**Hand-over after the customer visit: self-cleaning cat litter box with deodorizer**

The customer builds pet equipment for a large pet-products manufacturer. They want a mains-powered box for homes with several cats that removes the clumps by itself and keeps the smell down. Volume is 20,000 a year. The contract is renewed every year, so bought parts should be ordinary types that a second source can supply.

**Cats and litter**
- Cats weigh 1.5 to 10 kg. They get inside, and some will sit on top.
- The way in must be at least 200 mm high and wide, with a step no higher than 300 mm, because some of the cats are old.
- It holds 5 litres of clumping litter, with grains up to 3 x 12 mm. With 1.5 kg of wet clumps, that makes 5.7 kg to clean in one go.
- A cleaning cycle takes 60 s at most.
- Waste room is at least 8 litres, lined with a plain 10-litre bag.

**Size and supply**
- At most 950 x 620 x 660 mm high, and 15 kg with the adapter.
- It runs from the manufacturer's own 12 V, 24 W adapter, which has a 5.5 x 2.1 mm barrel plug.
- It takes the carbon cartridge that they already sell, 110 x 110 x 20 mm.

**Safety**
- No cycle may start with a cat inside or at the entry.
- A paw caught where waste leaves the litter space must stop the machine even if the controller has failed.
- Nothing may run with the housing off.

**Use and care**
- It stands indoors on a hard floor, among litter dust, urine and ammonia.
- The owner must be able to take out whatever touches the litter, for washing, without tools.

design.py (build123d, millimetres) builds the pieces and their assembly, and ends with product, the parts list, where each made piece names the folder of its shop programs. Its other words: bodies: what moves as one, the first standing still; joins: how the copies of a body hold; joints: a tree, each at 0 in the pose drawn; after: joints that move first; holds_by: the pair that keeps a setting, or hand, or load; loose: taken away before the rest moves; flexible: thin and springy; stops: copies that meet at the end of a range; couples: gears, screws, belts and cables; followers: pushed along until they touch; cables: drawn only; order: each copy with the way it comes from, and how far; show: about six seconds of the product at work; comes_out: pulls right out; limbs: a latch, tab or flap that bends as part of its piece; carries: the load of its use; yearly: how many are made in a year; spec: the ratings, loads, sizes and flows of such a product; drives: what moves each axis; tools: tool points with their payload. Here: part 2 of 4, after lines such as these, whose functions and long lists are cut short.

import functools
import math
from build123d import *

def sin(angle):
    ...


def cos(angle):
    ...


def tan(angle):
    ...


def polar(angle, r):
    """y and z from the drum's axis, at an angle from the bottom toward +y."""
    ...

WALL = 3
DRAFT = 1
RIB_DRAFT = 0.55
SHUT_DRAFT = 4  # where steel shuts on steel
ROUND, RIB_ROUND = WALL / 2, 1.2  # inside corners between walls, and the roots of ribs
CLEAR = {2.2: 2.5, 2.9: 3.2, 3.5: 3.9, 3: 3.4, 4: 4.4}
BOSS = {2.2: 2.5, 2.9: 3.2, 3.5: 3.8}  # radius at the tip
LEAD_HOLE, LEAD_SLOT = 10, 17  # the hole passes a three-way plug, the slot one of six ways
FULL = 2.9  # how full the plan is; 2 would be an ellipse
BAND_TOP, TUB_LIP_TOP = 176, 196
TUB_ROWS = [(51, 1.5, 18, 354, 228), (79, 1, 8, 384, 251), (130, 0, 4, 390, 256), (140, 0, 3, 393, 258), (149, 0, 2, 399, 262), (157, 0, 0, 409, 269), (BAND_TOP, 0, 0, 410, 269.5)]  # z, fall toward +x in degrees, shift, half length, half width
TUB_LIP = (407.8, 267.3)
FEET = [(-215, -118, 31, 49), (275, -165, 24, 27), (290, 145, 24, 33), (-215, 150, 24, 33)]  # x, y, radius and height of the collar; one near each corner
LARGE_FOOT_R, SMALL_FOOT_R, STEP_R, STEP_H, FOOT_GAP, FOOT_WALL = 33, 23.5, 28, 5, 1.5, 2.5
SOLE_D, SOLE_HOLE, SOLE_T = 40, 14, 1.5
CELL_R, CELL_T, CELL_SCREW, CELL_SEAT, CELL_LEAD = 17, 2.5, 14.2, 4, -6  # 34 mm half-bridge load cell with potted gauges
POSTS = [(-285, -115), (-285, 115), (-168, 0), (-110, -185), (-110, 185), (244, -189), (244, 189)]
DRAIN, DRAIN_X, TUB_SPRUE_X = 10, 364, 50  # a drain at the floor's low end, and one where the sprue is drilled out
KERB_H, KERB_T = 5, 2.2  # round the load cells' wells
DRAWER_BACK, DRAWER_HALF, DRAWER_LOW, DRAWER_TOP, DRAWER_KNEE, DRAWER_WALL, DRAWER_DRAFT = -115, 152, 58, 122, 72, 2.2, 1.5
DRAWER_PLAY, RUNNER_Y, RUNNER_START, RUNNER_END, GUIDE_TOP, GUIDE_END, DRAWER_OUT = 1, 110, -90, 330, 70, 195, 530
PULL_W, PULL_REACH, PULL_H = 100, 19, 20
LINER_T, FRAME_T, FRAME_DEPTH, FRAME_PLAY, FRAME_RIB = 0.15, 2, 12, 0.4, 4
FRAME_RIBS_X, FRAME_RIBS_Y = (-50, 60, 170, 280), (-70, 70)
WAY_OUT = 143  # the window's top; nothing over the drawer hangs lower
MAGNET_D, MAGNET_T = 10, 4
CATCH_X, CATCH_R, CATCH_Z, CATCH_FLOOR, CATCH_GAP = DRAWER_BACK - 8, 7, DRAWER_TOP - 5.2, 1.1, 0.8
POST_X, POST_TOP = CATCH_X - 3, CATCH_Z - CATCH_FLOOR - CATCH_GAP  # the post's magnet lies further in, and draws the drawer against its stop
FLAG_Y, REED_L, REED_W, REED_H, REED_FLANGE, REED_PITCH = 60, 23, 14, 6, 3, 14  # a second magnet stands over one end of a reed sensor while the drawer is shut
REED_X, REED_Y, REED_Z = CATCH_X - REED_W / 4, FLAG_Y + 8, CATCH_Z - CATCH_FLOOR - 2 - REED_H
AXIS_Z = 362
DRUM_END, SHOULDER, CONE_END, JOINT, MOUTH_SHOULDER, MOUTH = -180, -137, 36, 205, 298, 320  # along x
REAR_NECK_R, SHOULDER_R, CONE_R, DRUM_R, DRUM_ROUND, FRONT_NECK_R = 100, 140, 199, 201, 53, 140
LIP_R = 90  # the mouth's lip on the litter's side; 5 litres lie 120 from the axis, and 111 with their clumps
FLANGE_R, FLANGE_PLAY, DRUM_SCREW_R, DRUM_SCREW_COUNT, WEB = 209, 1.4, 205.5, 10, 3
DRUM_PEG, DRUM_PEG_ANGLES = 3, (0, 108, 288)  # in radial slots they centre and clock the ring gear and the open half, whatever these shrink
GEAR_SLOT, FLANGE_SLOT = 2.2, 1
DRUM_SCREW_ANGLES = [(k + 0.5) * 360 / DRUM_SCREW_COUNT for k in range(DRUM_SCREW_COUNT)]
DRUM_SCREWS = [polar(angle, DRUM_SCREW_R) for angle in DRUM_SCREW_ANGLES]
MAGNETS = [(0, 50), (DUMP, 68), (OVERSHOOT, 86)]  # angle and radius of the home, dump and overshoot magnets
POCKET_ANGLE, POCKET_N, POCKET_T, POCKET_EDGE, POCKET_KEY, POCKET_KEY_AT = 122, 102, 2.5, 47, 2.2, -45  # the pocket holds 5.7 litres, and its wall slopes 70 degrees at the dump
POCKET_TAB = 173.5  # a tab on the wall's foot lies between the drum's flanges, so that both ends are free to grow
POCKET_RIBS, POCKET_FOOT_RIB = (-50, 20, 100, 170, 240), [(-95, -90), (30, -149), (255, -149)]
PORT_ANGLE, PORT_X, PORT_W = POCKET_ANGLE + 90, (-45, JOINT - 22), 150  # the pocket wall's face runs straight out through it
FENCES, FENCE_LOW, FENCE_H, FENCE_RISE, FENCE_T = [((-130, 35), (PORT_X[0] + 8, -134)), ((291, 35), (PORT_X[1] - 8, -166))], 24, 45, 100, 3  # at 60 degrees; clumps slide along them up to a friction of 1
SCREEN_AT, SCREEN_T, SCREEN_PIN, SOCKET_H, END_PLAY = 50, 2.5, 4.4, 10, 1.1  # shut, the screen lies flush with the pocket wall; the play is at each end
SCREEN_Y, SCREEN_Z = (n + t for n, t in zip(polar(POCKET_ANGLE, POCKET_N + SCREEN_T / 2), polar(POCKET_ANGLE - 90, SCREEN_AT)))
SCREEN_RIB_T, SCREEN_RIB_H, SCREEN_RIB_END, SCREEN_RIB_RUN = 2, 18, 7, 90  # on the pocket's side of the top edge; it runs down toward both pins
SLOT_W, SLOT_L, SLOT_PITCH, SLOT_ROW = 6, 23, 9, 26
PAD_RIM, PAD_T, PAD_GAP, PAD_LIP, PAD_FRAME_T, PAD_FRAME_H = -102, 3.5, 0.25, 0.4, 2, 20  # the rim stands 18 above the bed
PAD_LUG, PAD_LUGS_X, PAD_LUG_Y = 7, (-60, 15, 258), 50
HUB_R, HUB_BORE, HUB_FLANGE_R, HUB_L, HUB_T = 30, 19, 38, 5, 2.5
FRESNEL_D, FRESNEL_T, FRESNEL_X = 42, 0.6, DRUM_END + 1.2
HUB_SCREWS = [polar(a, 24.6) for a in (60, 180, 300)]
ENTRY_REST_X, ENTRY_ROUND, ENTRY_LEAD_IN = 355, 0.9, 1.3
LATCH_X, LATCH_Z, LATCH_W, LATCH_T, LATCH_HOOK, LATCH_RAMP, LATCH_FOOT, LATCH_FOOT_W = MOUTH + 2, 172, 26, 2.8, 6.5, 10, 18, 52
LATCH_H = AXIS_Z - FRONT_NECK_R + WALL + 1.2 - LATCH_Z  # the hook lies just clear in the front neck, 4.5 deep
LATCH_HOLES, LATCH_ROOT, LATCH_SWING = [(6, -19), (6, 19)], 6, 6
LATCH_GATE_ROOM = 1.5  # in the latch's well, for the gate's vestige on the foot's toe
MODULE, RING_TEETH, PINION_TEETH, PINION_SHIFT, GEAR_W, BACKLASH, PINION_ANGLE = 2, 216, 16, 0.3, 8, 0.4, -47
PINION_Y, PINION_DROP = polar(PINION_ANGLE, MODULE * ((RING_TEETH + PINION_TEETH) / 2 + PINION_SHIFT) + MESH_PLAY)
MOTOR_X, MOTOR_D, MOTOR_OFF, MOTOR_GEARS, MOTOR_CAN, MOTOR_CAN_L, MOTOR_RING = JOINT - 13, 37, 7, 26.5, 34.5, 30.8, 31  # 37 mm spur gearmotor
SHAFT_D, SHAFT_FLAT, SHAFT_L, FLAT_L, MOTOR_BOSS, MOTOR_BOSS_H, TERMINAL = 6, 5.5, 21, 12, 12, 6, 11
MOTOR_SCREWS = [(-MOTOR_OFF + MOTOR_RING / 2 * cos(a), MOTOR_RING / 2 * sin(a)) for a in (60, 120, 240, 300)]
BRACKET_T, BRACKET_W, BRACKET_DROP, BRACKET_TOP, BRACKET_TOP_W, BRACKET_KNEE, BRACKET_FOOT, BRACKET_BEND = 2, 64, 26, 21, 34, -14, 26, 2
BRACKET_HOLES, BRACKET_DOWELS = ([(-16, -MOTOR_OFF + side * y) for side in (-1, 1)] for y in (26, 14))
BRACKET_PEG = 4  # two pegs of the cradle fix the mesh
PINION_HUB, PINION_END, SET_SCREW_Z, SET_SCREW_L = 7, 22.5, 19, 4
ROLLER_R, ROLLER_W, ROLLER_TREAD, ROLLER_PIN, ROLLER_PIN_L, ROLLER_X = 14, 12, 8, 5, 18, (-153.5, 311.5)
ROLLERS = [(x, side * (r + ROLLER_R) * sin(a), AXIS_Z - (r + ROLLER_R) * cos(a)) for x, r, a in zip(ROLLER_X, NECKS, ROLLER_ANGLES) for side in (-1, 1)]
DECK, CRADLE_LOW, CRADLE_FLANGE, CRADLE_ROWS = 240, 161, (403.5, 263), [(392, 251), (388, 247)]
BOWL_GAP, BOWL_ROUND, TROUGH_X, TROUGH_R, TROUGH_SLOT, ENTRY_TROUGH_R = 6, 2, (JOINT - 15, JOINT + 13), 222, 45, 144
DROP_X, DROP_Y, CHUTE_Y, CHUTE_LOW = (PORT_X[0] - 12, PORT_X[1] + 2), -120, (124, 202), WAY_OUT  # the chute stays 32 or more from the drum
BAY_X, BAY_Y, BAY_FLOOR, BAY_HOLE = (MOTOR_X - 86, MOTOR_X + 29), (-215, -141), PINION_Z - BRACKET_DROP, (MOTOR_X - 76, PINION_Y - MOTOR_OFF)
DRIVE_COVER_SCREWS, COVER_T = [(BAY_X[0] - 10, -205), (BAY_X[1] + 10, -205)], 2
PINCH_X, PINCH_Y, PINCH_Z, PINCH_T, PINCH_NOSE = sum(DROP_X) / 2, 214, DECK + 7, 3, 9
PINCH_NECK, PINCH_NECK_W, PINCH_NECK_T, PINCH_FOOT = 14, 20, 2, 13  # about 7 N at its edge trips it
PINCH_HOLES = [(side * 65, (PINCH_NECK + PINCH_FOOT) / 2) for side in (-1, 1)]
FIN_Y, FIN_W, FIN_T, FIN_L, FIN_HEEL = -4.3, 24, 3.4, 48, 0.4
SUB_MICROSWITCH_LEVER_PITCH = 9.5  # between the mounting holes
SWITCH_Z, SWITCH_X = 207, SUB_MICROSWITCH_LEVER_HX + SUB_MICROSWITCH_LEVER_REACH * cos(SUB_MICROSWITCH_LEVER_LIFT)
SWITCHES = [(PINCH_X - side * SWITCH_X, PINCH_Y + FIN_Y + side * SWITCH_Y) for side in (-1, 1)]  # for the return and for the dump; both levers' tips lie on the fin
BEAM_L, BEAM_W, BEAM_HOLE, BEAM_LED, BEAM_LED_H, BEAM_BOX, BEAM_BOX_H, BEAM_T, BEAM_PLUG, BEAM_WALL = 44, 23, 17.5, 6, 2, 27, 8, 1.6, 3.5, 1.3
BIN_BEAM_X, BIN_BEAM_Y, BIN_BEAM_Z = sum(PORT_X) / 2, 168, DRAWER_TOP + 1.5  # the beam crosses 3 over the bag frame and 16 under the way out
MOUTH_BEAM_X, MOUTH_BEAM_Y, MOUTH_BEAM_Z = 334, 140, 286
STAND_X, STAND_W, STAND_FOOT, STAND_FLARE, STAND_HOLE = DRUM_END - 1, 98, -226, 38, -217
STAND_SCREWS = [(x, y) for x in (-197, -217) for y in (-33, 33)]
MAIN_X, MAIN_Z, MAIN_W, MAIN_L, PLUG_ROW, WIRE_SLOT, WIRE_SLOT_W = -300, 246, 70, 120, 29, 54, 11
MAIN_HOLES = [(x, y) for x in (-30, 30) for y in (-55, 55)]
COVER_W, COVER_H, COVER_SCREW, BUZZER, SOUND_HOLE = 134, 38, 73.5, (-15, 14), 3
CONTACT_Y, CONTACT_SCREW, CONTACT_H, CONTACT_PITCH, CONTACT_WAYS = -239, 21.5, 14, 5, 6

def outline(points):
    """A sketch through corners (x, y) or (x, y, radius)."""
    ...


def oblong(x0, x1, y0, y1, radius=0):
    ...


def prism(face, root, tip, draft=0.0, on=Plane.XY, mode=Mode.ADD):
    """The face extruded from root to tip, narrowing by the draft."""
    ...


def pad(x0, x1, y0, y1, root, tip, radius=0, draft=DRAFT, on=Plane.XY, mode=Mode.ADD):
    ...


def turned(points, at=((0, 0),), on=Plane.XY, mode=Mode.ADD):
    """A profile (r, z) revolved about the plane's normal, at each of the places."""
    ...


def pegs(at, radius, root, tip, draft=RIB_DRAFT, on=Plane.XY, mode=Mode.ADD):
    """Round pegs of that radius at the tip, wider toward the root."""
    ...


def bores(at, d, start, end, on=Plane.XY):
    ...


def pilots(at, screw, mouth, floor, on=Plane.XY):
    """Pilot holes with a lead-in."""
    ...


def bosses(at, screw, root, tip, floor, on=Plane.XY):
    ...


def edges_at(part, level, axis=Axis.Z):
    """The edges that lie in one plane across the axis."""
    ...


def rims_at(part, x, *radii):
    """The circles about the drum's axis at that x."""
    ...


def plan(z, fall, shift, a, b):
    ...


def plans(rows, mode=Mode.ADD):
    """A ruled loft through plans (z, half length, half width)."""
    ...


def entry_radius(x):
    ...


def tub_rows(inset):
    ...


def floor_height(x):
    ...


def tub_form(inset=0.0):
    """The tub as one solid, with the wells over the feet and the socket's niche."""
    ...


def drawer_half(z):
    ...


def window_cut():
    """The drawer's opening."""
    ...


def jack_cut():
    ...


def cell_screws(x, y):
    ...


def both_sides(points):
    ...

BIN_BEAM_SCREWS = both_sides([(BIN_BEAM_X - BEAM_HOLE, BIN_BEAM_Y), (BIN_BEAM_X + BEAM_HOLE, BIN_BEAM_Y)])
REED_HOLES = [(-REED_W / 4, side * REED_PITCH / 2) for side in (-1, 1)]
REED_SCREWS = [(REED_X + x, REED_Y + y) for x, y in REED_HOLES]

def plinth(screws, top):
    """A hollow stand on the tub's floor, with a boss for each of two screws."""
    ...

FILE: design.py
def make_tub():
    inner = tub_rows(WALL)[-1][3:]
    with BuildPart() as ribs:  # runners, guides and the stop of the drawer
        for side in (-1, 1):
            pad(RUNNER_START, RUNNER_END - 16, side * RUNNER_Y - 1.2, side * RUNNER_Y + 1.2, 40, DRAWER_LOW, draft=RIB_DRAFT)
            pad(DRAWER_BACK - 4, GUIDE_END, side * (drawer_half(GUIDE_TOP) + 0.2), side * (drawer_half(GUIDE_TOP) + 2.8), 40, GUIDE_TOP, draft=RIB_DRAFT)
        back = DRAWER_BACK + (DRAWER_TOP - GUIDE_TOP) * tan(DRAWER_DRAFT) + 0.2
        pad(back - 2.6, back, -RUNNER_Y - 10, RUNNER_Y + 10, 40, GUIDE_TOP, draft=RIB_DRAFT)
        for y in (-RUNNER_Y, RUNNER_Y):  # a load cell's lead passes here
            pad(245, 265, y - 5, y + 5, DRAWER_LOW + 1, 49, draft=10, mode=Mode.SUBTRACT)
    with BuildPart() as room:
        add(tub_form(WALL))
        add(ribs.part, mode=Mode.SUBTRACT)
    with BuildPart() as lip:
        plans([(BAND_TOP, *TUB_LIP), (TUB_LIP_TOP, TUB_LIP[0] - 0.25, TUB_LIP[1] - 0.25)])
        plans([(BAND_TOP, *inner), (TUB_LIP_TOP, inner[0] + 0.25, inner[1] + 0.25)], Mode.SUBTRACT)
    top = DECK - WALL
    with BuildPart() as tub:
        add(tub_form())
        add(room.part, mode=Mode.SUBTRACT)
        add(lip.part)
        add([window_cut(), jack_cut()], mode=Mode.SUBTRACT)
        for x, y in POSTS:  # hollow posts under the cradle
            low = floor_height(x) + 1
            turned([(0, low), (12.5, low), (7.5, top - 17), (BOSS[3.5] + 0.3, top - 13), (BOSS[3.5], top), (0, top)], [(x, y)])
            turned([(0, low - 3), (10.1, low - 3), (5, top - 18), (2.5, top - 15.5), (0, top - 15.5)], [(x, y)], mode=Mode.SUBTRACT)
        pilots(POSTS, 3.5, top, top - 13)
        plinth(BIN_BEAM_SCREWS[::2], BIN_BEAM_Z)
        plinth(BIN_BEAM_SCREWS[1::2], BIN_BEAM_Z)
        plinth(REED_SCREWS, REED_Z)
        for x, y, radius, low in FEET:  # the load cells' seats, and kerbs that keep them dry
            seat, floor, inner = low + CELL_SEAT, floor_height(x) + WALL / 2, radius - WALL + 0.6
            turned([(inner, floor), (inner + KERB_T, floor), (inner + KERB_T - 0.1, floor + WALL / 2 + KERB_H), (inner + 0.1, floor + WALL / 2 + KERB_H)], [(x, y)])
            turned([(CELL_R - 4.6, seat), (CELL_R - 0.5, seat), (CELL_R - 0.4, seat + 1.5), (CELL_R - 4.7, seat + 1.5)], [(x, y)])
            pegs(cell_screws(x, y), BOSS[2.9], seat + 4, seat + 9)
            pilots(cell_screws(x, y), 2.9, seat, seat + 9)
            bores([(x + CELL_LEAD, y)], LEAD_HOLE, seat, seat + 5)
        inside = tub.faces().filter_by(GeomType.PLANE).filter_by(lambda face: face.normal_at().Z > 0).sort_by(SortBy.AREA)[-1]
        fillet([edge for root in inside.inner_wires() for edge in root.edges()], RIB_ROUND)  # all that stands on the floor
        pegs([(POST_X, 0)], CATCH_R, floor_height(POST_X) + 1, POST_TOP, 2)  # a hollow post carries the drawer's catch
        pegs([(POST_X, 0)], CATCH_R - 2.2, floor_height(POST_X) - 2, POST_TOP - MAGNET_T - 2.2, 2, mode=Mode.SUBTRACT)
        bores([(POST_X, 0)], MAGNET_D + 0.1, POST_TOP, POST_TOP - MAGNET_T)
        for x in (TUB_SPRUE_X, DRAIN_X):
            bores([(x, 0)], DRAIN, floor_height(x) - 1, floor_height(x) + WALL + 1)
    return tub.part


def foot(low, wall):
    """A cup on the load cell's tongue; wall is its outside from the floor up."""
    top, inside = low - FOOT_GAP, wall[0][0] - FOOT_WALL
    with BuildPart() as cup:
        turned([(5.2, SOLE_T), *wall, (inside + 0.6, top), (inside, SOLE_T + FOOT_WALL, 1.5), (7.4, SOLE_T + FOOT_WALL, 1), (6.9, top), (0, top), (0, top - 3), (4.7, top - 3)])
        bores([(0, 0)], CLEAR[4], top - 3, top)
    return cup.part


def make_large_foot():
    low = FEET[0][3]
    return foot(low, [(LARGE_FOOT_R - 0.6, SOLE_T, 3), (LARGE_FOOT_R, low - FOOT_GAP, 1.5)])


def make_stepped_foot():
    top = FEET[1][3] - FOOT_GAP
    return foot(FEET[1][3], [(SMALL_FOOT_R, SOLE_T, 2), (SMALL_FOOT_R + 1, top - STEP_H), (STEP_R, top - STEP_H + 0.3, 0.8), (STEP_R - 0.05, top - 2, 0.8), (SMALL_FOOT_R + 1, top)])


def make_small_foot():
    low = FEET[2][3]
    return foot(low, [(SMALL_FOOT_R - 0.5, SOLE_T, 2.5), (SMALL_FOOT_R, low - FOOT_GAP, 1)])


def make_sole():
    with BuildPart() as sole:
        with BuildSketch():
            Circle(SOLE_D / 2)
            Circle(SOLE_HOLE / 2, mode=Mode.SUBTRACT)
        extrude(amount=SOLE_T)
    return sole.part


def make_load_cell():
    with BuildPart() as cell:
        with BuildSketch() as slit:
            Circle(11.2)
            Circle(10, mode=Mode.SUBTRACT)
            Rectangle(12, 10, align=(Align.MAX, Align.CENTER), mode=Mode.SUBTRACT)
        turned([(2, 0), (CELL_R, 0), (CELL_R, -CELL_T), (6, -CELL_T), (6, -CELL_SEAT - FOOT_GAP), (2, -CELL_SEAT - FOOT_GAP)])
        extrude(slit.sketch, -CELL_T, mode=Mode.SUBTRACT)
        bores(cell_screws(0, 0), CLEAR[2.9], 0, -CELL_T)
    return cell.part


def make_reed_sensor():
    with BuildPart() as sensor:
        pad(-REED_W / 2, REED_W / 2, -REED_L / 2, REED_L / 2, 0, REED_FLANGE, 1, 0)
        pad(0, REED_W / 2, -REED_L / 2, REED_L / 2, 0, REED_H, 1, 0)
        bores(REED_HOLES, CLEAR[2.9], 0, REED_FLANGE)
    return sensor.part


def make_jack():
    with BuildPart() as jack:
        pegs([(0, 0)], 6, -14, 0, 0)
        Box(12, 11, 28, mode=Mode.INTERSECT)
        turned([(0, 0), (6.9, 0), (6.9, 2, 0.5), (0, 2)])
        bores([(0, 0)], 6.3, -8, 2)
        pegs([(0, 0)], 1, -8, 1, 0)
        for y in (0, -4):
            pad(-1.1, 1.1, y - 0.2, y + 0.2, -14, -18.5, draft=0)
    return jack.part


def make_jack_nut():
    with BuildPart() as nut:
        with BuildSketch(Plane.XY.offset(-WALL)):
            RegularPolygon(7, 6, major_radius=False)
            Circle(6, mode=Mode.SUBTRACT)
        extrude(amount=-4.3)
    return nut.part


# Drawer

def tub_front(y, z):
    """x of the tub's outside at the entry's end."""
    ends = [shift + a * (1 - (abs(y) / b) ** FULL) ** (1 / FULL) for _, _, shift, a, b in TUB_ROWS[:3]]
    points = [(x, row[0] - x * tan(row[1])) for x, row in zip(ends, TUB_ROWS)]
    (x0, z0), (x1, z1) = points[:2] if z < points[1][1] else points[1:]
    return x0 + (x1 - x0) * (z - z0) / (z1 - z0)


def drawer_plan(z, inset):
    half, back = drawer_half(z) - inset, DRAWER_BACK + (DRAWER_TOP - z) * tan(DRAWER_DRAFT) + inset
    lean = 1.2 if z < DRAWER_KNEE else 1
    front = [(tub_front(y, z) - 0.5 - inset * lean * (1 + 0.2 * (y / half) ** 2), y) for y in (half * k / 4 for k in range(-4, 5))]
    with BuildSketch(Plane.XY.offset(z)) as sketch:
        with BuildLine():
            Spline(*front)
            Polyline(front[-1], (back, half), (back, -half), front[0])
        make_face()
        fillet(sketch.vertices().group_by(Axis.X)[0], 24 - inset)
        fillet(sketch.vertices().sort_by(Axis.X)[-2:], 9 - min(inset, 7))
    return sketch.sketch.face()


def drawer_form(inset, low, top=DRAWER_TOP, mode=Mode.ADD):
    loft([drawer_plan(z, inset) for z in ((low, DRAWER_KNEE + 1, top) if low < DRAWER_KNEE else (low, top))], ruled=True, mode=mode)


def make_drawer():
    end, r, nib, top = tub_front(0, DRAWER_TOP) + PULL_REACH, MAGNET_D / 2, CATCH_Z + MAGNET_T, WAY_OUT - DRAWER_PLAY
    with BuildPart() as pocket:  # a magnet snaps in past two nibs
        pegs([(CATCH_X, 0)], r + 0.03, DRAWER_TOP, CATCH_Z, 0)
        for side in (-1, 1):
            prism(outline([(side * (r + 1), nib), (side * (r - 0.24), nib), (side * (r - 0.24), nib + 0.4), (side * (r + 0.3), DRAWER_TOP), (side * (r + 1), DRAWER_TOP)]), CATCH_X - 2, CATCH_X + 2, on=Plane.YZ, mode=Mode.SUBTRACT)
    with BuildPart() as ear:
        prism(outline([(CATCH_X - CATCH_R, -CATCH_R, CATCH_R - 1), (DRAWER_BACK + 1, -CATCH_R), (DRAWER_BACK + 1, CATCH_R), (CATCH_X - CATCH_R, CATCH_R, CATCH_R - 1)]), DRAWER_TOP, CATCH_Z - CATCH_FLOOR, DRAFT)
        add(pocket.part, mode=Mode.SUBTRACT)
    with BuildPart() as front:  # it stands up from the rim and closes the window
        for rows, mode in (([(DRAWER_TOP - DRAWER_WALL, 2.5), (DRAWER_TOP, 2.6), (top, 2.35)], Mode.ADD), ([(DRAWER_TOP, 0.2), (top, 0.45)], Mode.SUBTRACT)):
            loft([drawer_plan(DRAWER_TOP, -out).moved(Pos(0, 0, z - DRAWER_TOP)) for z, out in rows], ruled=True, mode=mode)
        pad(RUNNER_END, end + 1, 3 - DRAWER_HALF, DRAWER_HALF - 3, DRAWER_TOP - DRAWER_WALL, top, mode=Mode.INTERSECT)
    with BuildPart() as drawer:
        with Locations((0, 0), (0, FLAG_Y)):
            add(ear.part)
        pad(end - 40, end, -PULL_W / 2, PULL_W / 2, DRAWER_TOP, DRAWER_TOP - PULL_H, 10)
        pad(end - 50, end - 2.2, 2.2 - PULL_W / 2, PULL_W / 2 - 2.2, DRAWER_TOP - PULL_H, DRAWER_TOP - DRAWER_WALL, 8, mode=Mode.SUBTRACT)
        drawer_form(0, DRAWER_LOW)
        add(front.part)
        drawer_form(DRAWER_WALL, DRAWER_LOW + DRAWER_WALL, mode=Mode.SUBTRACT)
    return drawer.part


def make_liner():
    floor = DRAWER_LOW + DRAWER_WALL
    with BuildPart() as liner:
        drawer_form(DRAWER_WALL + 0.05, floor)
        extrude(drawer_plan(DRAWER_TOP, 0.5), LINER_T, dir=(0, 0, 1))
        drawer_form(DRAWER_WALL + 0.05 + LINER_T, floor + LINER_T, DRAWER_TOP + LINER_T, Mode.SUBTRACT)
    return liner.part


def make_bag_frame():
    seat, inset = DRAWER_TOP + LINER_T, DRAWER_WALL + FRAME_PLAY
    with BuildPart() as ribs:  # they reach the drawer's sloping wall, and wedge the bag against it
        for x in FRAME_RIBS_X:
            pad(x - FRAME_RIB / 2, x + FRAME_RIB / 2, -DRAWER_HALF, DRAWER_HALF, seat, seat + 2 - FRAME_DEPTH)
        for y in FRAME_RIBS_Y:
            pad(DRAWER_BACK, tub_front(0, seat), y - FRAME_RIB / 2, y + FRAME_RIB / 2, seat, seat + 2 - FRAME_DEPTH)
        drawer_form(DRAWER_WALL + 0.02, seat - FRAME_DEPTH, seat, Mode.INTERSECT)
    with BuildPart() as frame:
        drawer_form(inset, seat - FRAME_DEPTH, seat)
        add(ribs.part)
        extrude(drawer_plan(seat, 0.2), FRAME_T, dir=(0, 0, 1))
        drawer_form(inset + FRAME_T, seat - FRAME_DEPTH, seat + FRAME_T, Mode.SUBTRACT)
    return frame.part


# Drum

def neck_radius(x):
    """The necks are drafted, and have their full size where the rollers run."""
    return REAR_NECK_R + (x - ROLLER_X[0]) * tan(RIB_DRAFT) if x < JOINT else FRONT_NECK_R + (ROLLER_X[1] - x) * tan(RIB_DRAFT)


def drum_radius(x):
    """Between the shoulders: the cone, the barrel and the round."""
    cone = SHOULDER_R + (CONE_R - SHOULDER_R) * (x - SHOULDER) / (CONE_END - SHOULDER)
    barrel = CONE_R + (DRUM_R - CONE_R) * (x - CONE_END) / (JOINT - CONE_END)
    rounded = DRUM_R - DRUM_ROUND + math.sqrt(max(DRUM_ROUND ** 2 - max(x + DRUM_ROUND - MOUTH_SHOULDER, 0) ** 2, 0))
    return min(cone, barrel, rounded)


def drum_profile(inset):
    """Half the drum's section as (r, x), without the front neck."""
    corner = max(5 - inset, 1)
    return outline([(0, DRUM_END + inset), (neck_radius(DRUM_END + inset) - inset, DRUM_END + inset, corner), (neck_radius(SHOULDER + inset) - inset, SHOULDER + inset, 1 + inset),
                    (SHOULDER_R - 0.72 * inset, SHOULDER + inset, corner), (CONE_R - inset, CONE_END + 0.18 * inset, 60 - inset), (DRUM_R - inset, JOINT - WEB / 2), (DRUM_R - inset, JOINT + WEB / 2),
                    (DRUM_R - 1 - inset, MOUTH_SHOULDER - inset, DRUM_ROUND - inset), (0, MOUTH_SHOULDER - inset)])


def drum_plane(angle):
    """A plane across the drum whose x points out at that angle."""
    return Plane((0, 0, 0), x_dir=(0, *polar(angle, 1)), z_dir=(1, 0, 0))


@functools.cache
def drum_form(inset=0.0):
    with BuildPart() as form:
        turned(drum_profile(inset), on=drum_plane(270))
    return form.part


@functools.cache
def drum_room(inset):
    """The drum's inside, with end play for the long polypropylene pieces."""
    with BuildPart() as room:
        add(drum_form(inset).moved(Pos(END_PLAY - inset + WALL, 0, 0)))
        add(drum_form(inset).moved(Pos(inset - WALL - END_PLAY, 0, 0)), mode=Mode.INTERSECT)
    return room.part


def funnel(tip, side):
    """Leads the pocket wall in between ribs whose tips lie at that x."""
    low, high, plane = POCKET_N, POCKET_N + POCKET_T, Plane((0, 0, 0), x_dir=(0, *polar(POCKET_ANGLE, 1)), z_dir=(0, *polar(POCKET_ANGLE - 90, 1)))
    prism(outline([(low - 1.6, tip), (high + 1.6, tip), (high, tip + side * 4), (low, tip + side * 4)]), -DRUM_R, POCKET_EDGE - 3, on=plane, mode=Mode.SUBTRACT)


def drum_half(side):
    """What both halves share: shell, flange, screen socket, ribs for the pocket wall, lugs over the pad's rim. side: -1 is the closed half."""
    face = JOINT + side * WEB / 2
    shoulder = SHOULDER + WALL if side < 0 else MOUTH_SHOULDER - WALL
    root, tip, across, pin = shoulder + side, shoulder - side * SOCKET_H, drum_plane(POCKET_ANGLE), SCREEN_PIN / 2 + 0.2
    low, high = POCKET_N - 0.15, POCKET_N + POCKET_T + 0.15
    foot, prop_root, prop_tip = (118, -95, PORT_X[0] - 11) if side < 0 else (156, 275, JOINT + 30)
    with BuildPart() as ribs:
        pad(low - 2.4, low, 25, 70, root, tip, draft=RIB_DRAFT, on=across)
        pad(high, high + 2.4, -POCKET_EDGE, 150, root, tip, draft=RIB_DRAFT, on=across)  # covers the wall's end play
        pad(POCKET_N - 2.9, POCKET_N, foot, foot + 25, prop_root, prop_tip, draft=RIB_DRAFT, on=across)  # props the wall's foot beside the port
        for x in (tip, prop_tip):
            funnel(x, side)
        pad(low - 1, high + 1, -POCKET_KEY_AT - POCKET_KEY / 2, -POCKET_KEY_AT + POCKET_KEY / 2, root, tip + side * 4, draft=RIB_DRAFT, on=across)
        pegs([(SCREEN_Y, SCREEN_Z)], pin + 2.4, root, tip, on=Plane.YZ)
        for way in (-1, 1):
            pad(way * (PAD_LUG_Y - 8), way * (PAD_LUG_Y + 8), PAD_RIM - 0.2, PAD_RIM + 2.8, root, shoulder - side * PAD_LUG, draft=5, on=Plane.YZ)
            for x in (x for x in PAD_LUGS_X if (x - JOINT) * side > 0):
                y = math.sqrt((drum_radius(x) - WALL) ** 2 - PAD_RIM ** 2)
                pad(way * (y - PAD_LUG - 1), way * (y + 6), PAD_RIM - 0.4, PAD_RIM + 3, x + side * 24, x, draft=2, on=Plane.YZ)
        add(drum_form(WALL / 2), mode=Mode.INTERSECT)
    with BuildPart() as half:
        add(drum_form())
        split(bisect_by=Plane.YZ.offset(face), keep=Keep.TOP if side > 0 else Keep.BOTTOM)
        pegs([(0, 0)], FLANGE_R, face, face + side * WALL, 0, drum_plane(270))
        fillet(rims_at(half, face + side * WALL, DRUM_R), ROUND)
        add(drum_form(WALL), mode=Mode.SUBTRACT)
        add(ribs.part)
        turned([(0, tip), (pin + 1.4, tip), (pin + 0.07, tip + side * 2.5), (pin, shoulder), (0, shoulder)], [(SCREEN_Y, SCREEN_Z)], Plane.YZ, Mode.SUBTRACT)
    return half.part


@functools.cache
def port_cut():
    """The waste port."""
    out, far = Plane((0, 0, 0), x_dir=(1, 0, 0), z_dir=(0, *polar(PORT_ANGLE, 1))), DRUM_R + 150
    flare = (far - math.sqrt((DRUM_R - WALL) ** 2 - POCKET_N ** 2)) * tan(RIB_DRAFT)
    with BuildPart() as cut:
        pad(PORT_X[0] - flare, PORT_X[1] + flare, POCKET_N - PORT_W - flare, POCKET_N + flare, far, 125, 10, RIB_DRAFT, out)
    return cut.part


def make_closed_half():
    face, magnets, r = JOINT - WEB / 2, [polar(*magnet) for magnet in MAGNETS], DRUM_PEG / 2
    with BuildPart() as half:
        add(drum_half(-1))
        for angle in DRUM_SCREW_ANGLES:  # ribs tie the bosses to the wall
            pad(DRUM_R - 1, DRUM_SCREW_R - 2, -1, 1, face - 1, face - 8, draft=RIB_DRAFT, on=drum_plane(angle))
        pegs(DRUM_SCREWS, BOSS[2.9], face - 1, face - 8.5, on=Plane.YZ)
        pilots(DRUM_SCREWS, 2.9, face, face - 8.5, Plane.YZ)
        turned([(0, face), (r, face), (r - 0.06, face + WEB + WALL), (r - 0.7, face + WEB + WALL + 1.5), (0, face + WEB + WALL + 1.5)],
               [polar(angle, DRUM_SCREW_R) for angle in DRUM_PEG_ANGLES], Plane.YZ)
        add(port_cut(), mode=Mode.SUBTRACT)
        bores([(0, 0)], 2 * HUB_BORE, DRUM_END, DRUM_END + WALL, Plane.YZ)
        bores([(0, 0)], FRESNEL_D + 0.3, DRUM_END, FRESNEL_X + FRESNEL_T, Plane.YZ)  # the hub's spigot holds the lens in this seat
        bores(HUB_SCREWS, CLEAR[2.9], DRUM_END, DRUM_END + WALL, Plane.YZ)
        pegs(magnets, MAGNET_D / 2 + 2, DRUM_END + WALL, DRUM_END + MAGNET_T + 2, 10, Plane.YZ)
        bores(magnets, MAGNET_D + 0.1, DRUM_END, DRUM_END + MAGNET_T, Plane.YZ)
    return half.part


def mouth():
    """The way in. A lip stands along all of the litter's way, from the bed to the pocket."""
    middle, far = POCKET_ANGLE / 2, math.degrees(math.acos(LIP_R / (2 * DRUM_R)))
    with BuildSketch() as sketch:
        add(outline([(*polar(middle, LIP_R / cos(middle)), LIP_R), *[polar(angle, 2 * DRUM_R) for angle in (POCKET_ANGLE + far, middle + 180, -far)]]))
        Circle(FRONT_NECK_R - WALL - 1, mode=Mode.INTERSECT)
        fillet([v for v in sketch.vertices() if math.hypot(v.X, v.Y) > LIP_R + 1 and abs(v.Y) > 1], 30)
    return sketch.sketch.face()


def radial_slots(length, start, end):
    """For the drum's screws and pegs."""
    with BuildSketch(drum_plane(0).offset(start)) as slots:
        for angle in (*DRUM_SCREW_ANGLES, *DRUM_PEG_ANGLES):
            with PolarLocations(DRUM_SCREW_R, 1, angle):
                SlotCenterToCenter(length, CLEAR[2.9])
    extrude(slots.sketch, end - start, mode=Mode.SUBTRACT)


def make_open_half():
    face, bore = JOINT + WEB / 2, FRONT_NECK_R - WALL
    with BuildPart() as half:
        add(drum_half(1))
        turned([(bore - 0.3, MOUTH_SHOULDER - 1), (neck_radius(MOUTH_SHOULDER - 1), MOUTH_SHOULDER - 1), (neck_radius(MOUTH), MOUTH, 0.8), (bore, MOUTH, 0.5)], on=drum_plane(270))
        fillet(rims_at(half, MOUTH_SHOULDER, bore, FRONT_NECK_R), ROUND)
        prism(mouth(), MOUTH_SHOULDER - WALL, MOUTH_SHOULDER + ROUND, on=Plane.YZ, mode=Mode.SUBTRACT)
        radial_slots(FLANGE_SLOT, face, face + WALL)
    return half.part


def make_side_hub():
    web, back = DRUM_END - HUB_L, DRUM_END - HUB_L - HUB_T
    with BuildPart() as hub:
        turned([(HUB_BORE + 0.15, back), (HUB_FLANGE_R - 1.2, back), (HUB_FLANGE_R, back + 1.2), (HUB_FLANGE_R, web - 0.8), (HUB_FLANGE_R - 2, web), (HUB_R + 0.06, web), (HUB_R, DRUM_END), (HUB_R - 2, DRUM_END), (HUB_R - 2.1, web),
                (HUB_BORE + 2.1, web), (FRESNEL_D / 2, FRESNEL_X - 0.4), (FRESNEL_D / 2 - 0.4, FRESNEL_X), (HUB_BORE, FRESNEL_X)], on=Plane.YZ)
        pegs(HUB_SCREWS, 3.8, web, DRUM_END, on=Plane.YZ)
        pilots(HUB_SCREWS, 2.9, DRUM_END, back, Plane.YZ)
    return hub.part


def along(start, end):
    """A level plane at the start of a run, with x along it, and the run's length."""
    run = Vector(end) - Vector(start)
    return Plane((*start, 0), x_dir=run, z_dir=(0, 0, 1)), run.length


def make_pocket_wall():
    """In its own plane, which faces out along z."""
    outside, key, notch = POCKET_N + POCKET_T, POCKET_KEY / 2 + 0.25, SOCKET_H - 2
    with BuildPart() as wall:
        pad(SHOULDER, MOUTH_SHOULDER, -DRUM_R, POCKET_EDGE, POCKET_N, outside)
        for x in POCKET_RIBS:
            pad(x - 0.9, x + 0.9, -DRUM_R, POCKET_EDGE - 2, outside, outside + 8, draft=RIB_DRAFT)
        pad(SHOULDER + WALL + SOCKET_H + 4, MOUTH_SHOULDER - WALL - SOCKET_H - 4, POCKET_EDGE - 3, POCKET_EDGE - 1, outside, outside + 9, draft=RIB_DRAFT)
        for plane, length in map(along, POCKET_FOOT_RIB, POCKET_FOOT_RIB[1:]):  # stiffens the edge along the port
            pad(-0.5, length + 0.5, -1.1, 1.1, outside, outside + 16, draft=RIB_DRAFT, on=plane)
        add(drum_room(WALL + 0.3), mode=Mode.INTERSECT)
        pad(JOINT - WEB / 2 + 0.15, JOINT + WEB / 2 - 0.15, -POCKET_TAB, 8 - POCKET_TAB, POCKET_N, outside)
        for x, way in ((SHOULDER + WALL, 1), (MOUTH_SHOULDER - WALL, -1)):  # notches for the keys and the sockets in the drum's ends
            prism(outline([(x + way * depth, POCKET_KEY_AT + y) for depth, y in ((0, -key - 3), (3, -key), (notch, -key), (notch, key), (3, key), (0, key + 3))]), POCKET_N, outside, mode=Mode.SUBTRACT)
            pad(x, x + way * (SOCKET_H + 2), SCREEN_AT - 6, SCREEN_AT, outside, POCKET_N, mode=Mode.SUBTRACT)
        for plane, length in (along(*fence) for fence in FENCES):
            pad(0, length, -FENCE_T / 2, FENCE_T / 2, POCKET_N, POCKET_N - FENCE_H, draft=RIB_DRAFT, on=plane)
            prism(outline([(0, POCKET_N - FENCE_LOW), (FENCE_RISE, POCKET_N - FENCE_H), (0, POCKET_N - FENCE_H)]), -FENCE_T, FENCE_T, on=Plane(plane.origin, plane.x_dir, -plane.y_dir), mode=Mode.SUBTRACT)
    return wall.part


def screen_depth(x):
    """How far the drum's wall lies from the pins of the shut screen."""
    return math.sqrt((drum_radius(x) - WALL) ** 2 - (POCKET_N + SCREEN_T) ** 2) - SCREEN_AT


def make_screen():
    """About its own pins."""
    start, end, r = SHOULDER + WALL + END_PLAY, MOUTH_SHOULDER - WALL - END_PLAY, SCREEN_PIN / 2
    edge = section(drum_room(WALL + 0.1), Plane.XZ.offset(-POCKET_N - SCREEN_T)).face()
    slots = [(x, -z) for x in range(int(start) + 16, int(end) - 12, SLOT_PITCH) for z in range(18, DRUM_R, SLOT_ROW) if z + SLOT_L / 2 + 5 < min(screen_depth(x - SLOT_W), screen_depth(x + SLOT_W))]
    first, last = start + SOCKET_H + 0.5, end - SOCKET_H - 0.5
    with BuildPart() as rib:  # keeps the top edge in line with the pocket wall under the clumps
        pad(first, last, -SCREEN_RIB_T / 2, SCREEN_RIB_T / 2, 0, -SCREEN_RIB_H, draft=RIB_DRAFT, on=Plane.XZ)
        for x, way in ((first, 1), (last, -1)):
            prism(outline([(x, SCREEN_RIB_END), (x + way * SCREEN_RIB_RUN, SCREEN_RIB_H), (x, SCREEN_RIB_H)]), -SCREEN_RIB_T, SCREEN_RIB_T, mode=Mode.SUBTRACT)
    with BuildPart() as screen:
        extrude(edge.moved(Pos(0, -POCKET_N - SCREEN_T / 2, SCREEN_AT)), SCREEN_T, dir=(0, -1, 0))
        prism(outline([(start - 1, -DRUM_R), (end + 1, -DRUM_R), (end + 1, -6), (last, -6), (last, 0), (first, 0), (first, -6), (start - 1, -6)]), -3, 3, on=Plane.XZ, mode=Mode.INTERSECT)
        turned([(0, start), (r - 1, start), (r, start + 1.5), (r, end - 1.5), (r - 1, end), (0, end)], on=drum_plane(0))
        with BuildSketch(Plane.XZ):
            with Locations(*slots):
                SlotOverall(SLOT_L, SLOT_W, rotation=90)
        extrude(amount=SCREEN_T, both=True, mode=Mode.SUBTRACT)
        add(rib.part)
    return screen.part


def basin_form(inset):
    """The drum's inside with drafted ends."""
    lean = (DRUM_R + PAD_RIM) * tan(DRAFT)
    start, end = SHOULDER + inset + 0.02, MOUTH_SHOULDER - inset - 0.02
    with BuildPart() as form:
        add(drum_form(inset))
        prism(outline([(start, 0), (start, PAD_RIM), (start + lean, -DRUM_R), (end - lean, -DRUM_R), (end, PAD_RIM), (end, 0)]), -DRUM_R, DRUM_R, on=Plane.XZ, mode=Mode.INTERSECT)
    return form.part


def basin(inset, thick, low, high):
    """A layer along the drum's wall, between two heights."""
    with BuildPart() as layer:
        add(basin_form(inset))
        add(basin_form(inset + thick), mode=Mode.SUBTRACT)
        pad(DRUM_END, MOUTH, -DRUM_R, DRUM_R, low, high, draft=0, mode=Mode.INTERSECT)
    return layer.part


@functools.cache
def make_pad_frame():
    """It keeps the pad's rim against the wall, under the lugs, when the drum is upside down."""
    with BuildPart() as frame:
        add(basin(WALL + PAD_GAP, PAD_FRAME_T, PAD_RIM - 4 - PAD_FRAME_H, PAD_RIM - 4))
    return frame.part


def make_litter_pad():
    """One seamless basin under the whole bed, moulded over its frame; a lip round its rim is drawn into the drum's wall."""
    with BuildPart() as litter_pad:
        add(basin(WALL + PAD_GAP, PAD_T, -DRUM_R - 1, PAD_RIM))
        add(make_pad_frame(), mode=Mode.SUBTRACT)
        add(basin(WALL - PAD_LIP, PAD_LIP + 1, PAD_RIM - 1.5, PAD_RIM))
    return litter_pad.part


def latch_lean(z):
    return -z * tan(RIB_DRAFT)


def latch_taper(top):
    """Trims the latch's arm, which narrows from its root to the hook."""
    pad(-4 * LATCH_HOOK, LATCH_FOOT, -LATCH_W / 2, LATCH_W / 2, 0, top, draft=SHUT_DRAFT, mode=Mode.INTERSECT)


def make_drum_latch():
    """It holds the front neck on its rollers against the pinion's lift; with the dome off, a finger pulls it aside with 12 N."""
    top = LATCH_H + LATCH_RAMP
    with BuildPart() as latch:
        prism(outline([(0, 0), (LATCH_T + 3, 0), (LATCH_T + 3, WALL), (LATCH_T, WALL, 2), (LATCH_T + latch_lean(top), top, 1), (latch_lean(top), top), (0.05 - LATCH_HOOK, LATCH_H + 1.5), (-LATCH_HOOK, LATCH_H), (latch_lean(LATCH_H), LATCH_H)]),
              -LATCH_W, LATCH_W, on=Plane.XZ)
        latch_taper(top)
        for side in (-1, 1):  # three ribs are left of the ramp
            pad(-2 * LATCH_HOOK, latch_lean(top) + 0.3, side * 0.9, side * (LATCH_W / 2 - top * tan(SHUT_DRAFT) - 1.8), top + 1, LATCH_H + 2.5, draft=RIB_DRAFT, mode=Mode.SUBTRACT)
        pad(0, LATCH_FOOT, -LATCH_FOOT_W / 2, LATCH_FOOT_W / 2, 0, WALL, 3)
        bores(LATCH_HOLES, CLEAR[2.9], 0, WALL)
    return latch.part


def magnet(d, thick):
    with BuildPart() as disc:
        Cylinder(d / 2, thick, align=(Align.CENTER, Align.CENTER, Align.MIN))
        chamfer(disc.edges().filter_by(GeomType.CIRCLE), 0.15)
    return disc.part


def make_fresnel_lens():
    with BuildPart() as lens:
        Cylinder(FRESNEL_D / 2, FRESNEL_T, align=(Align.CENTER, Align.CENTER, Align.MIN))
    return lens.part

# Drive

def gear_face(teeth, shift=0.0):
    """Involute teeth of 20 degrees, the first on +x."""
    pitch = MODULE * teeth / 2
    base, root, tip = pitch * cos(20), pitch + (shift - 1.25) * MODULE, pitch + (shift + 1) * MODULE
    involute = lambda r: math.tan(math.acos(min(base / r, 1))) - math.acos(min(base / r, 1))
    half = lambda r: math.degrees(((math.pi * MODULE - BACKLASH) / 4 + shift * MODULE * tan(20)) / pitch + involute(pitch) - involute(r))
    at = lambda r, angle: (r * cos(angle), r * sin(angle))
    flank, edges = [max(base, root), pitch + shift * MODULE, tip], []
    for middle in (k * 360 / teeth for k in range(teeth)):
        for way in (-1, 1):
            edges.append(Edge.make_three_point_arc(*[at(r, middle + way * half(r)) for r in flank]))
            if base > root:
                edges.append(Edge.make_line(at(root, middle + way * half(root)), at(base, middle + way * half(base))))
        edges.append(Edge.make_line(at(tip, middle - half(tip)), at(tip, middle + half(tip))))
        edges.append(Edge.make_line(at(root, middle + half(root)), at(root, middle + 360 / teeth - half(root))))
    face = Face(Wire(edges))
    return face if face.normal_at().Z > 0 else -face


def make_ring_gear():
    low, high, bore = JOINT - GEAR_W / 2, JOINT + GEAR_W / 2, FLANGE_R + FLANGE_PLAY
    with BuildPart() as gear:
        prism(gear_face(RING_TEETH).rotate(Axis.Z, PINION_ANGLE - 90), low, high, on=Plane.YZ)  # a tooth faces the pinion
        turned([(0, low), (bore + 0.4, low), (bore, low + 0.6), (bore, JOINT - WEB / 2), (DRUM_R - WALL, JOINT - WEB / 2), (DRUM_R - WALL, JOINT + WEB / 2), (bore, JOINT + WEB / 2), (bore, high - 0.6), (bore + 0.4, high), (0, high)],
               on=Plane.YZ, mode=Mode.SUBTRACT)
        radial_slots(GEAR_SLOT, low, high)
        pad(POCKET_N - 1, POCKET_N + POCKET_T + 1, POCKET_TAB - 12, POCKET_TAB + 1, low, high, 1, 0, drum_plane(POCKET_ANGLE), Mode.SUBTRACT)  # for the pocket wall's tab
    return gear.part


def pinion_face():
    """Turned so that a gap faces the ring gear."""
    return gear_face(PINION_TEETH, PINION_SHIFT).rotate(Axis.Z, 180 + PINION_ANGLE + 180 / PINION_TEETH)


def shaft_bore():
    """A D that slides on the 6 mm shaft."""
    with BuildSketch() as bore:
        Circle(SHAFT_D / 2 + 0.06)
        with Locations((0, SHAFT_FLAT - SHAFT_D / 2 + 0.06)):
            Rectangle(SHAFT_D, SHAFT_D, align=(Align.CENTER, Align.MIN), mode=Mode.SUBTRACT)
    return bore.sketch.face()


def pinion_blank():
    """Along the motor's shaft, from the gearbox's face; as it leaves the furnace."""
    low, high = JOINT - MOTOR_X - GEAR_W / 2, JOINT - MOTOR_X + GEAR_W / 2
    with BuildPart() as blank:
        prism(pinion_face(), low, high)
        turned([(0, high), (PINION_HUB + 0.4, high), (PINION_HUB, high + 0.4), (PINION_HUB, PINION_END), (0, PINION_END)])
        prism(shaft_bore(), low, PINION_END, mode=Mode.SUBTRACT)
        turned([(0, low), (SHAFT_D / 2 + 0.5, low), (SHAFT_D / 2 + 0.2, low + 0.3), (0, low + 0.3)], mode=Mode.SUBTRACT)
    return blank.part


def make_pinion():
    with BuildPart() as pinion:
        add(pinion_blank())
        bores([(0, SET_SCREW_Z)], 3, 0, -PINION_HUB - 1, Plane.XZ)  # M3, over the shaft's flat
    return pinion.part


def make_set_screw():
    with BuildPart() as part:
        turned([(0, -SET_SCREW_L), (1.15, -SET_SCREW_L), (1.5, 0.35 - SET_SCREW_L), (1.5, 0), (0, 0)])
        with BuildSketch():
            RegularPolygon(0.75, 6, major_radius=False)
        extrude(amount=-1.56, mode=Mode.SUBTRACT)
    return part.part


def make_gearmotor():
    centre, end = [(0, -MOTOR_OFF)], -MOTOR_GEARS - MOTOR_CAN_L
    with BuildPart() as motor:
        turned([(0, 0), (MOTOR_D / 2, 0), (MOTOR_D / 2, -3), (MOTOR_D / 2 - 0.3, -3), (MOTOR_D / 2 - 0.3, -MOTOR_GEARS), (MOTOR_CAN / 2, -MOTOR_GEARS), (MOTOR_CAN / 2, end, 2), (5, end), (5, end - 2.5), (0, end - 2.5)], centre)
        with Locations(*centre):
            with PolarLocations(MOTOR_RING / 2, 6, 30):
                Cylinder(1.5, 7.4, mode=Mode.SUBTRACT)
        pegs([(0, 0)], MOTOR_BOSS / 2, 0, MOTOR_BOSS_H, 0)
        bores([(0, 0)], SHAFT_D + 0.06, -MOTOR_BOSS_H, MOTOR_BOSS_H)
        for x in (-TERMINAL, TERMINAL):
            pad(x - 0.25, x + 0.25, -MOTOR_OFF - 1.5, -MOTOR_OFF + 1.5, end, end - 6, draft=0)
    return motor.part


def make_motor_shaft():
    with BuildPart() as shaft:
        turned([(0, 0.1 - MOTOR_BOSS_H), (SHAFT_D / 2, 0.1 - MOTOR_BOSS_H), (SHAFT_D / 2, SHAFT_L - 0.5), (SHAFT_D / 2 - 0.5, SHAFT_L), (0, SHAFT_L)])
        pad(-SHAFT_D, SHAFT_D, SHAFT_FLAT - SHAFT_D / 2, SHAFT_D, SHAFT_L - FLAT_L, SHAFT_L, draft=0, mode=Mode.SUBTRACT)
    return shaft.part


def make_motor_bracket():
    """From the shaft's centre on the gearbox's face."""
    left, right, sole = -MOTOR_OFF - BRACKET_W / 2, -MOTOR_OFF + BRACKET_W / 2, -BRACKET_DROP
    with BuildPart() as bracket:
        prism(outline([(-BRACKET_FOOT, sole), (BRACKET_T, sole, BRACKET_BEND + BRACKET_T), (BRACKET_T, BRACKET_TOP), (0, BRACKET_TOP), (0, sole + BRACKET_T, BRACKET_BEND), (-BRACKET_FOOT, sole + BRACKET_T)]), -right, -left, on=Plane.XZ)
        prism(outline([(left, sole), (right, sole), (right, BRACKET_KNEE, 4), (-MOTOR_OFF + BRACKET_TOP_W / 2, BRACKET_TOP, 4), (-MOTOR_OFF - BRACKET_TOP_W / 2, BRACKET_TOP, 4), (left, BRACKET_KNEE, 4)]),
              -BRACKET_FOOT, BRACKET_T, on=Plane.YZ, mode=Mode.INTERSECT)
        fillet(bracket.edges().filter_by(Axis.Z).group_by(Axis.X)[0], 3)
        bores([(0, 0)], MOTOR_BOSS + 0.3, 0, BRACKET_T, Plane.YZ)
        bores(MOTOR_SCREWS, CLEAR[3], 0, BRACKET_T, Plane.YZ)
        bores(BRACKET_HOLES, CLEAR[3.5], sole, sole + BRACKET_T)
        bores(BRACKET_DOWELS, BRACKET_PEG + 0.1, sole, sole + BRACKET_T)
    return bracket.part


def make_roller():
    half, bore = ROLLER_W / 2, ROLLER_PIN / 2 + 0.12
    side = [(bore + 0.4, half), (5, half), (5.2, 1.3, 0.6), (ROLLER_R - 2.9, 1.3, 0.6), (ROLLER_R - 2.7, half - 0.5), (ROLLER_R - 0.2, half - 0.5, 0.6), (ROLLER_R, ROLLER_TREAD / 2)]
    with BuildPart() as roller:
        turned([(bore, half - 0.4), *side, *[(p[0], -p[1], *p[2:]) for p in side[::-1]], (bore, 0.4 - half)])
    return roller.part


def dowel(d, length):
    with BuildPart() as pin:
        Cylinder(d / 2, length, align=(Align.CENTER, Align.CENTER, Align.MIN))
        chamfer(pin.edges().filter_by(GeomType.CIRCLE), d / 10)
    return pin.part


# Cradle

def bowl(grow, mode):
    """The room that the drum and its ring gear turn in."""
    wide, start, end = DRUM_R + BOWL_GAP + grow, SHOULDER - 3 - grow, MOUTH_SHOULDER + 2 + grow
    corner, lip = BOWL_ROUND + grow, BOWL_ROUND + WALL - grow
    turned([(0, start - 6), (SHOULDER_R + 4 + 0.7 * grow, start, corner), (wide, CONE_END - 0.2 * grow, 20 + grow), (wide, TROUGH_X[0] - 1 - grow, lip), (TROUGH_R + grow, TROUGH_X[0] - grow, corner),
            (TROUGH_R + grow, TROUGH_X[1] + grow, corner), (wide, TROUGH_X[1] + 1 + grow, lip), (wide - 1, end - 1, DRUM_ROUND + grow), (0, end + 7)], on=Plane((0, 0, AXIS_Z), x_dir=(0, 0, 1), z_dir=(1, 0, 0)), mode=mode)


def hopper_plan(z, grow):
    """The drop opening at one height; its +y side is the chute."""
    out, slope = grow + (z - CHUTE_LOW) * tan(DRAFT), (CHUTE_Y[1] - CHUTE_Y[0]) / (DECK - CHUTE_LOW)
    return oblong(DROP_X[0] - out, DROP_X[1] + out, DROP_Y - out, CHUTE_Y[0] + slope * (z - CHUTE_LOW) + grow * math.hypot(1, slope), 4 + grow).moved(Pos(0, 0, z))


def hopper(grow, mode):
    loft([hopper_plan(z, grow) for z in (CHUTE_LOW, DECK + 1)], ruled=True, mode=mode)


def drive_bay(grow, mode):
    with BuildPart(mode=Mode.PRIVATE) as bay:
        pad(BAY_X[0] - grow, BAY_X[1] + grow, BAY_Y[0] - grow, BAY_Y[1] + grow, DECK + 1, BAY_FLOOR - grow, 4 + grow)
        fillet(edges_at(bay, BAY_FLOOR - grow), ROUND + grow)
    add(bay.part, mode=mode)


def entry_trough(grow, mode):
    pegs([(0, AXIS_Z)], ENTRY_TROUGH_R + grow, CRADLE_FLANGE[0] + 40, MOUTH_SHOULDER - 10, 0, Plane.YZ, mode)


def latch_well(grow, mode):
    well = 0.3 + grow + (DECK - LATCH_Z) * tan(DRAFT)
    pad(MOUTH_SHOULDER + 7 - well, LATCH_X + LATCH_FOOT + LATCH_GATE_ROOM + well, -LATCH_FOOT_W / 2 - well, LATCH_FOOT_W / 2 + well, DECK, LATCH_Z - grow, 2.5 + well, mode=mode)


HOLLOWS = [(bowl, BOWL_ROUND), (hopper, ROUND), (drive_bay, 1), (entry_trough, ROUND), (latch_well, 0.5)]  # each with the radius in which its wall meets those before it


def hollows(grow, mode):
    for hollow, _ in HOLLOWS:
        hollow(grow, mode)


def cradle_rows(inset):
    return [(z, a - inset, b - inset) for z, (a, b) in zip((CRADLE_LOW, DECK - inset), CRADLE_ROWS)]


MOUTH_BEAM_SCREWS = both_sides([(MOUTH_BEAM_X - BEAM_HOLE, MOUTH_BEAM_Y), (MOUTH_BEAM_X + BEAM_HOLE, MOUTH_BEAM_Y)])
SWITCH_SCREWS = [(x + side * SUB_MICROSWITCH_LEVER_PITCH / 2, y) for x, y in SWITCHES for side in (-1, 1)]
PINCH_SCREWS = [(PINCH_X + x, PINCH_Y + y) for x, y in PINCH_HOLES]
LATCH_SCREWS = [(LATCH_X + x, y) for x, y in LATCH_HOLES]
BRACKET_SCREWS, BRACKET_PEGS = ([(MOTOR_X + x, PINION_Y + y) for x, y in holes] for holes in (BRACKET_HOLES, BRACKET_DOWELS))
MAIN_SCREWS = [(MAIN_X + x, y) for x, y in MAIN_HOLES]
COVER_SCREWS = both_sides([(MAIN_X, COVER_SCREW)])
CONTACT_SCREWS = [(-CONTACT_SCREW, CONTACT_Y), (CONTACT_SCREW, CONTACT_Y)]
DECK_SCREWS = STAND_SCREWS + COVER_SCREWS + CONTACT_SCREWS + DRIVE_COVER_SCREWS
MOUTH_LEADS = both_sides([(MOUTH_BEAM_X - 22, MOUTH_BEAM_Y + 32)])


def roller_lug(z):
    """Two cheeks that take the load toward +y, each with a finger that snaps over the pin and a rib that stops its end; from the pin's centre."""
    root, r = DECK - 1 - z, ROLLER_PIN / 2
    with BuildPart() as lug:
        for way in (-1, 1):
            pad(way * (ROLLER_W / 2 + 0.2), way * (ROLLER_PIN_L / 2), -r - 2.4, 7.5, root, 4.5, draft=RIB_DRAFT)
        pegs([(0, 0)], r, -ROLLER_PIN_L, ROLLER_PIN_L, 0, Plane.YZ, Mode.SUBTRACT)
        prism(outline([(0.24 - r, 0), (r - 0.24, 0), (r - 0.24, 2), (r + 0.6, 5), (-r - 0.6, 5), (0.24 - r, 2)]), -ROLLER_PIN_L, ROLLER_PIN_L, on=Plane.YZ, mode=Mode.SUBTRACT)
        pad(-ROLLER_PIN_L, ROLLER_PIN_L, 0.24 - r, 1.5 - r, 0, -15, draft=RIB_DRAFT, mode=Mode.SUBTRACT)
        for way in (-1, 1):
            pad(way * (ROLLER_PIN_L / 2), way * (ROLLER_PIN_L / 2 + 2), -0.8, 2, root, 2, draft=RIB_DRAFT)
            pad(way * (ROLLER_PIN_L / 2 - 1), way * (ROLLER_PIN_L / 2 + 1), -0.6, 1.8, root, -r - 0.5, draft=RIB_DRAFT)
    return lug.part


def make_cradle():
    under, peg, (a, b) = DECK - WALL, BRACKET_PEG / 2, cradle_rows(WALL / 2)[1][1:]
    with BuildPart() as underside:
        plans(cradle_rows(WALL))
        fillet(edges_at(underside, under), ROUND)
    with BuildPart() as cradle:
        plans(cradle_rows(0))
        fillet(edges_at(cradle, DECK), ROUND + WALL)
        extrude(plan(CRADLE_LOW, 0, 0, *CRADLE_FLANGE), WALL, dir=(0, 0, 1))
        fillet(edges_at(cradle, CRADLE_LOW + WALL).sort_by(SortBy.LENGTH)[0], ROUND)
        add(underside.part, mode=Mode.SUBTRACT)
        for hollow, radius in HOLLOWS:
            with BuildPart(mode=Mode.PRIVATE) as wall:
                hollow(WALL, Mode.ADD)
                plans([(WAY_OUT - 20, a, b), (DECK - WALL / 2, a, b)], Mode.INTERSECT)
            add(wall.part)
            fillet([e for e in cradle.edges(Select.NEW) if (e @ 0.5).Z > WAY_OUT + 0.1], radius)
        split(bisect_by=Plane.XY.offset(WAY_OUT))
        pegs(SWITCH_SCREWS, BOSS[2.2], under, SWITCH_Z)
        pegs(BRACKET_SCREWS, BOSS[3.5], BAY_FLOOR - 1, BAY_FLOOR - 12)
        pegs(LATCH_SCREWS, BOSS[2.9], LATCH_Z - 1, LATCH_Z - 8.5)
        hollows(0, Mode.SUBTRACT)
        pilots(SWITCH_SCREWS, 2.2, SWITCH_Z, SWITCH_Z + 9)
        pilots(BRACKET_SCREWS, 3.5, BAY_FLOOR, BAY_FLOOR - 12)
        pilots(LATCH_SCREWS, 2.9, LATCH_Z, LATCH_Z - 8.5)
        turned([(0, BAY_FLOOR), (peg, BAY_FLOOR), (peg - 0.03, BAY_FLOOR + 3), (peg - 0.7, BAY_FLOOR + 4), (0, BAY_FLOOR + 4)], BRACKET_PEGS)
        pad(TROUGH_X[0] + 1, TROUGH_X[1] - 1, -TROUGH_SLOT, TROUGH_SLOT, WAY_OUT + 7, WAY_OUT, 3, 0, mode=Mode.SUBTRACT)  # stray litter leaves the ring gear's trough here
        pad(MOUTH_SHOULDER + 7, LATCH_X - 0.5, -LATCH_FOOT_W / 2, LATCH_FOOT_W / 2, LATCH_Z, LATCH_Z - WALL, 3, 0, mode=Mode.SUBTRACT)  # what is kicked over the mouth's lip falls into the drawer here
        add([roller_lug(at[2]).moved(Pos(*at) * Rot(0, 0, 180 if at[1] < 0 else 0)) for at in ROLLERS])
        pad(ENTRY_REST_X - 1.2, ENTRY_REST_X + 1.2, -20, 20, AXIS_Z - ENTRY_TROUGH_R - 1, AXIS_Z - entry_radius(ENTRY_REST_X) - WALL - 0.5, draft=RIB_DRAFT)  # props the entry ring under a cat
        pegs(MOUTH_BEAM_SCREWS, 3.7, DECK - 1, MOUTH_BEAM_Z)
        pegs(MOUTH_BEAM_SCREWS, 1.7, under, MOUTH_BEAM_Z - 13, mode=Mode.SUBTRACT)
        pilots(MOUTH_BEAM_SCREWS, 2.9, MOUTH_BEAM_Z, MOUTH_BEAM_Z - 11)
        bosses(MAIN_SCREWS, 2.9, DECK, MAIN_Z, under)
        bosses(PINCH_SCREWS, 2.9, DECK, PINCH_Z - PINCH_NECK_T, under)
        pegs(DECK_SCREWS, BOSS[2.9], under, DECK - 8.5)
        pilots(DECK_SCREWS, 2.9, DECK, DECK - 8.5)
        bores(POSTS, CLEAR[3.5], under, DECK)
        turned([(BOSS[3.5] + 0.2, under), (BOSS[3.5] + 2.2, under), (BOSS[3.5] + 2.1, under - 3), (BOSS[3.5] + 0.8, under - 3)], POSTS)  # the posts centre in these
        bores(MOUTH_LEADS, LEAD_HOLE, under, DECK)
        bores([BAY_HOLE], LEAD_HOLE, BAY_FLOOR - WALL, BAY_FLOOR)
        with BuildSketch(Plane.XY.offset(under)):  # slots for the main board's leads, the stand's lead, all six tails of the contacts, and the pinch plate's fin
            with Locations((MAIN_X - WIRE_SLOT, 0), (MAIN_X + WIRE_SLOT, 0)):
                RectangleRounded(WIRE_SLOT_W, 104, 4)
            with Locations((STAND_HOLE, 0)):
                RectangleRounded(8, LEAD_SLOT, 2)
            with Locations((0, CONTACT_Y)):
                RectangleRounded(CONTACT_WAYS * CONTACT_PITCH + 1, 7, 2)
            with Locations((PINCH_X, PINCH_Y + FIN_Y)):
                RectangleRounded(FIN_W + 4, FIN_T + 4, 1)
        extrude(amount=WALL, mode=Mode.SUBTRACT)
    return cradle.part


@functools.cache
def stand_cut():
    """The stand's sole and the holes in its foot."""
    sole = DECK - AXIS_Z
    with BuildPart() as cut:
        pad(STAND_FOOT - 5, STAND_X + 5, -STAND_W, STAND_W, sole, sole - 60, draft=0)
        pegs(STAND_SCREWS, CLEAR[2.9] / 2, sole, sole + 3.6)
        pad(STAND_HOLE - 4, STAND_HOLE + 4, -LEAD_SLOT / 2, LEAD_SLOT / 2, sole, sole + 3.6, 2, RIB_DRAFT)
    return cut.part
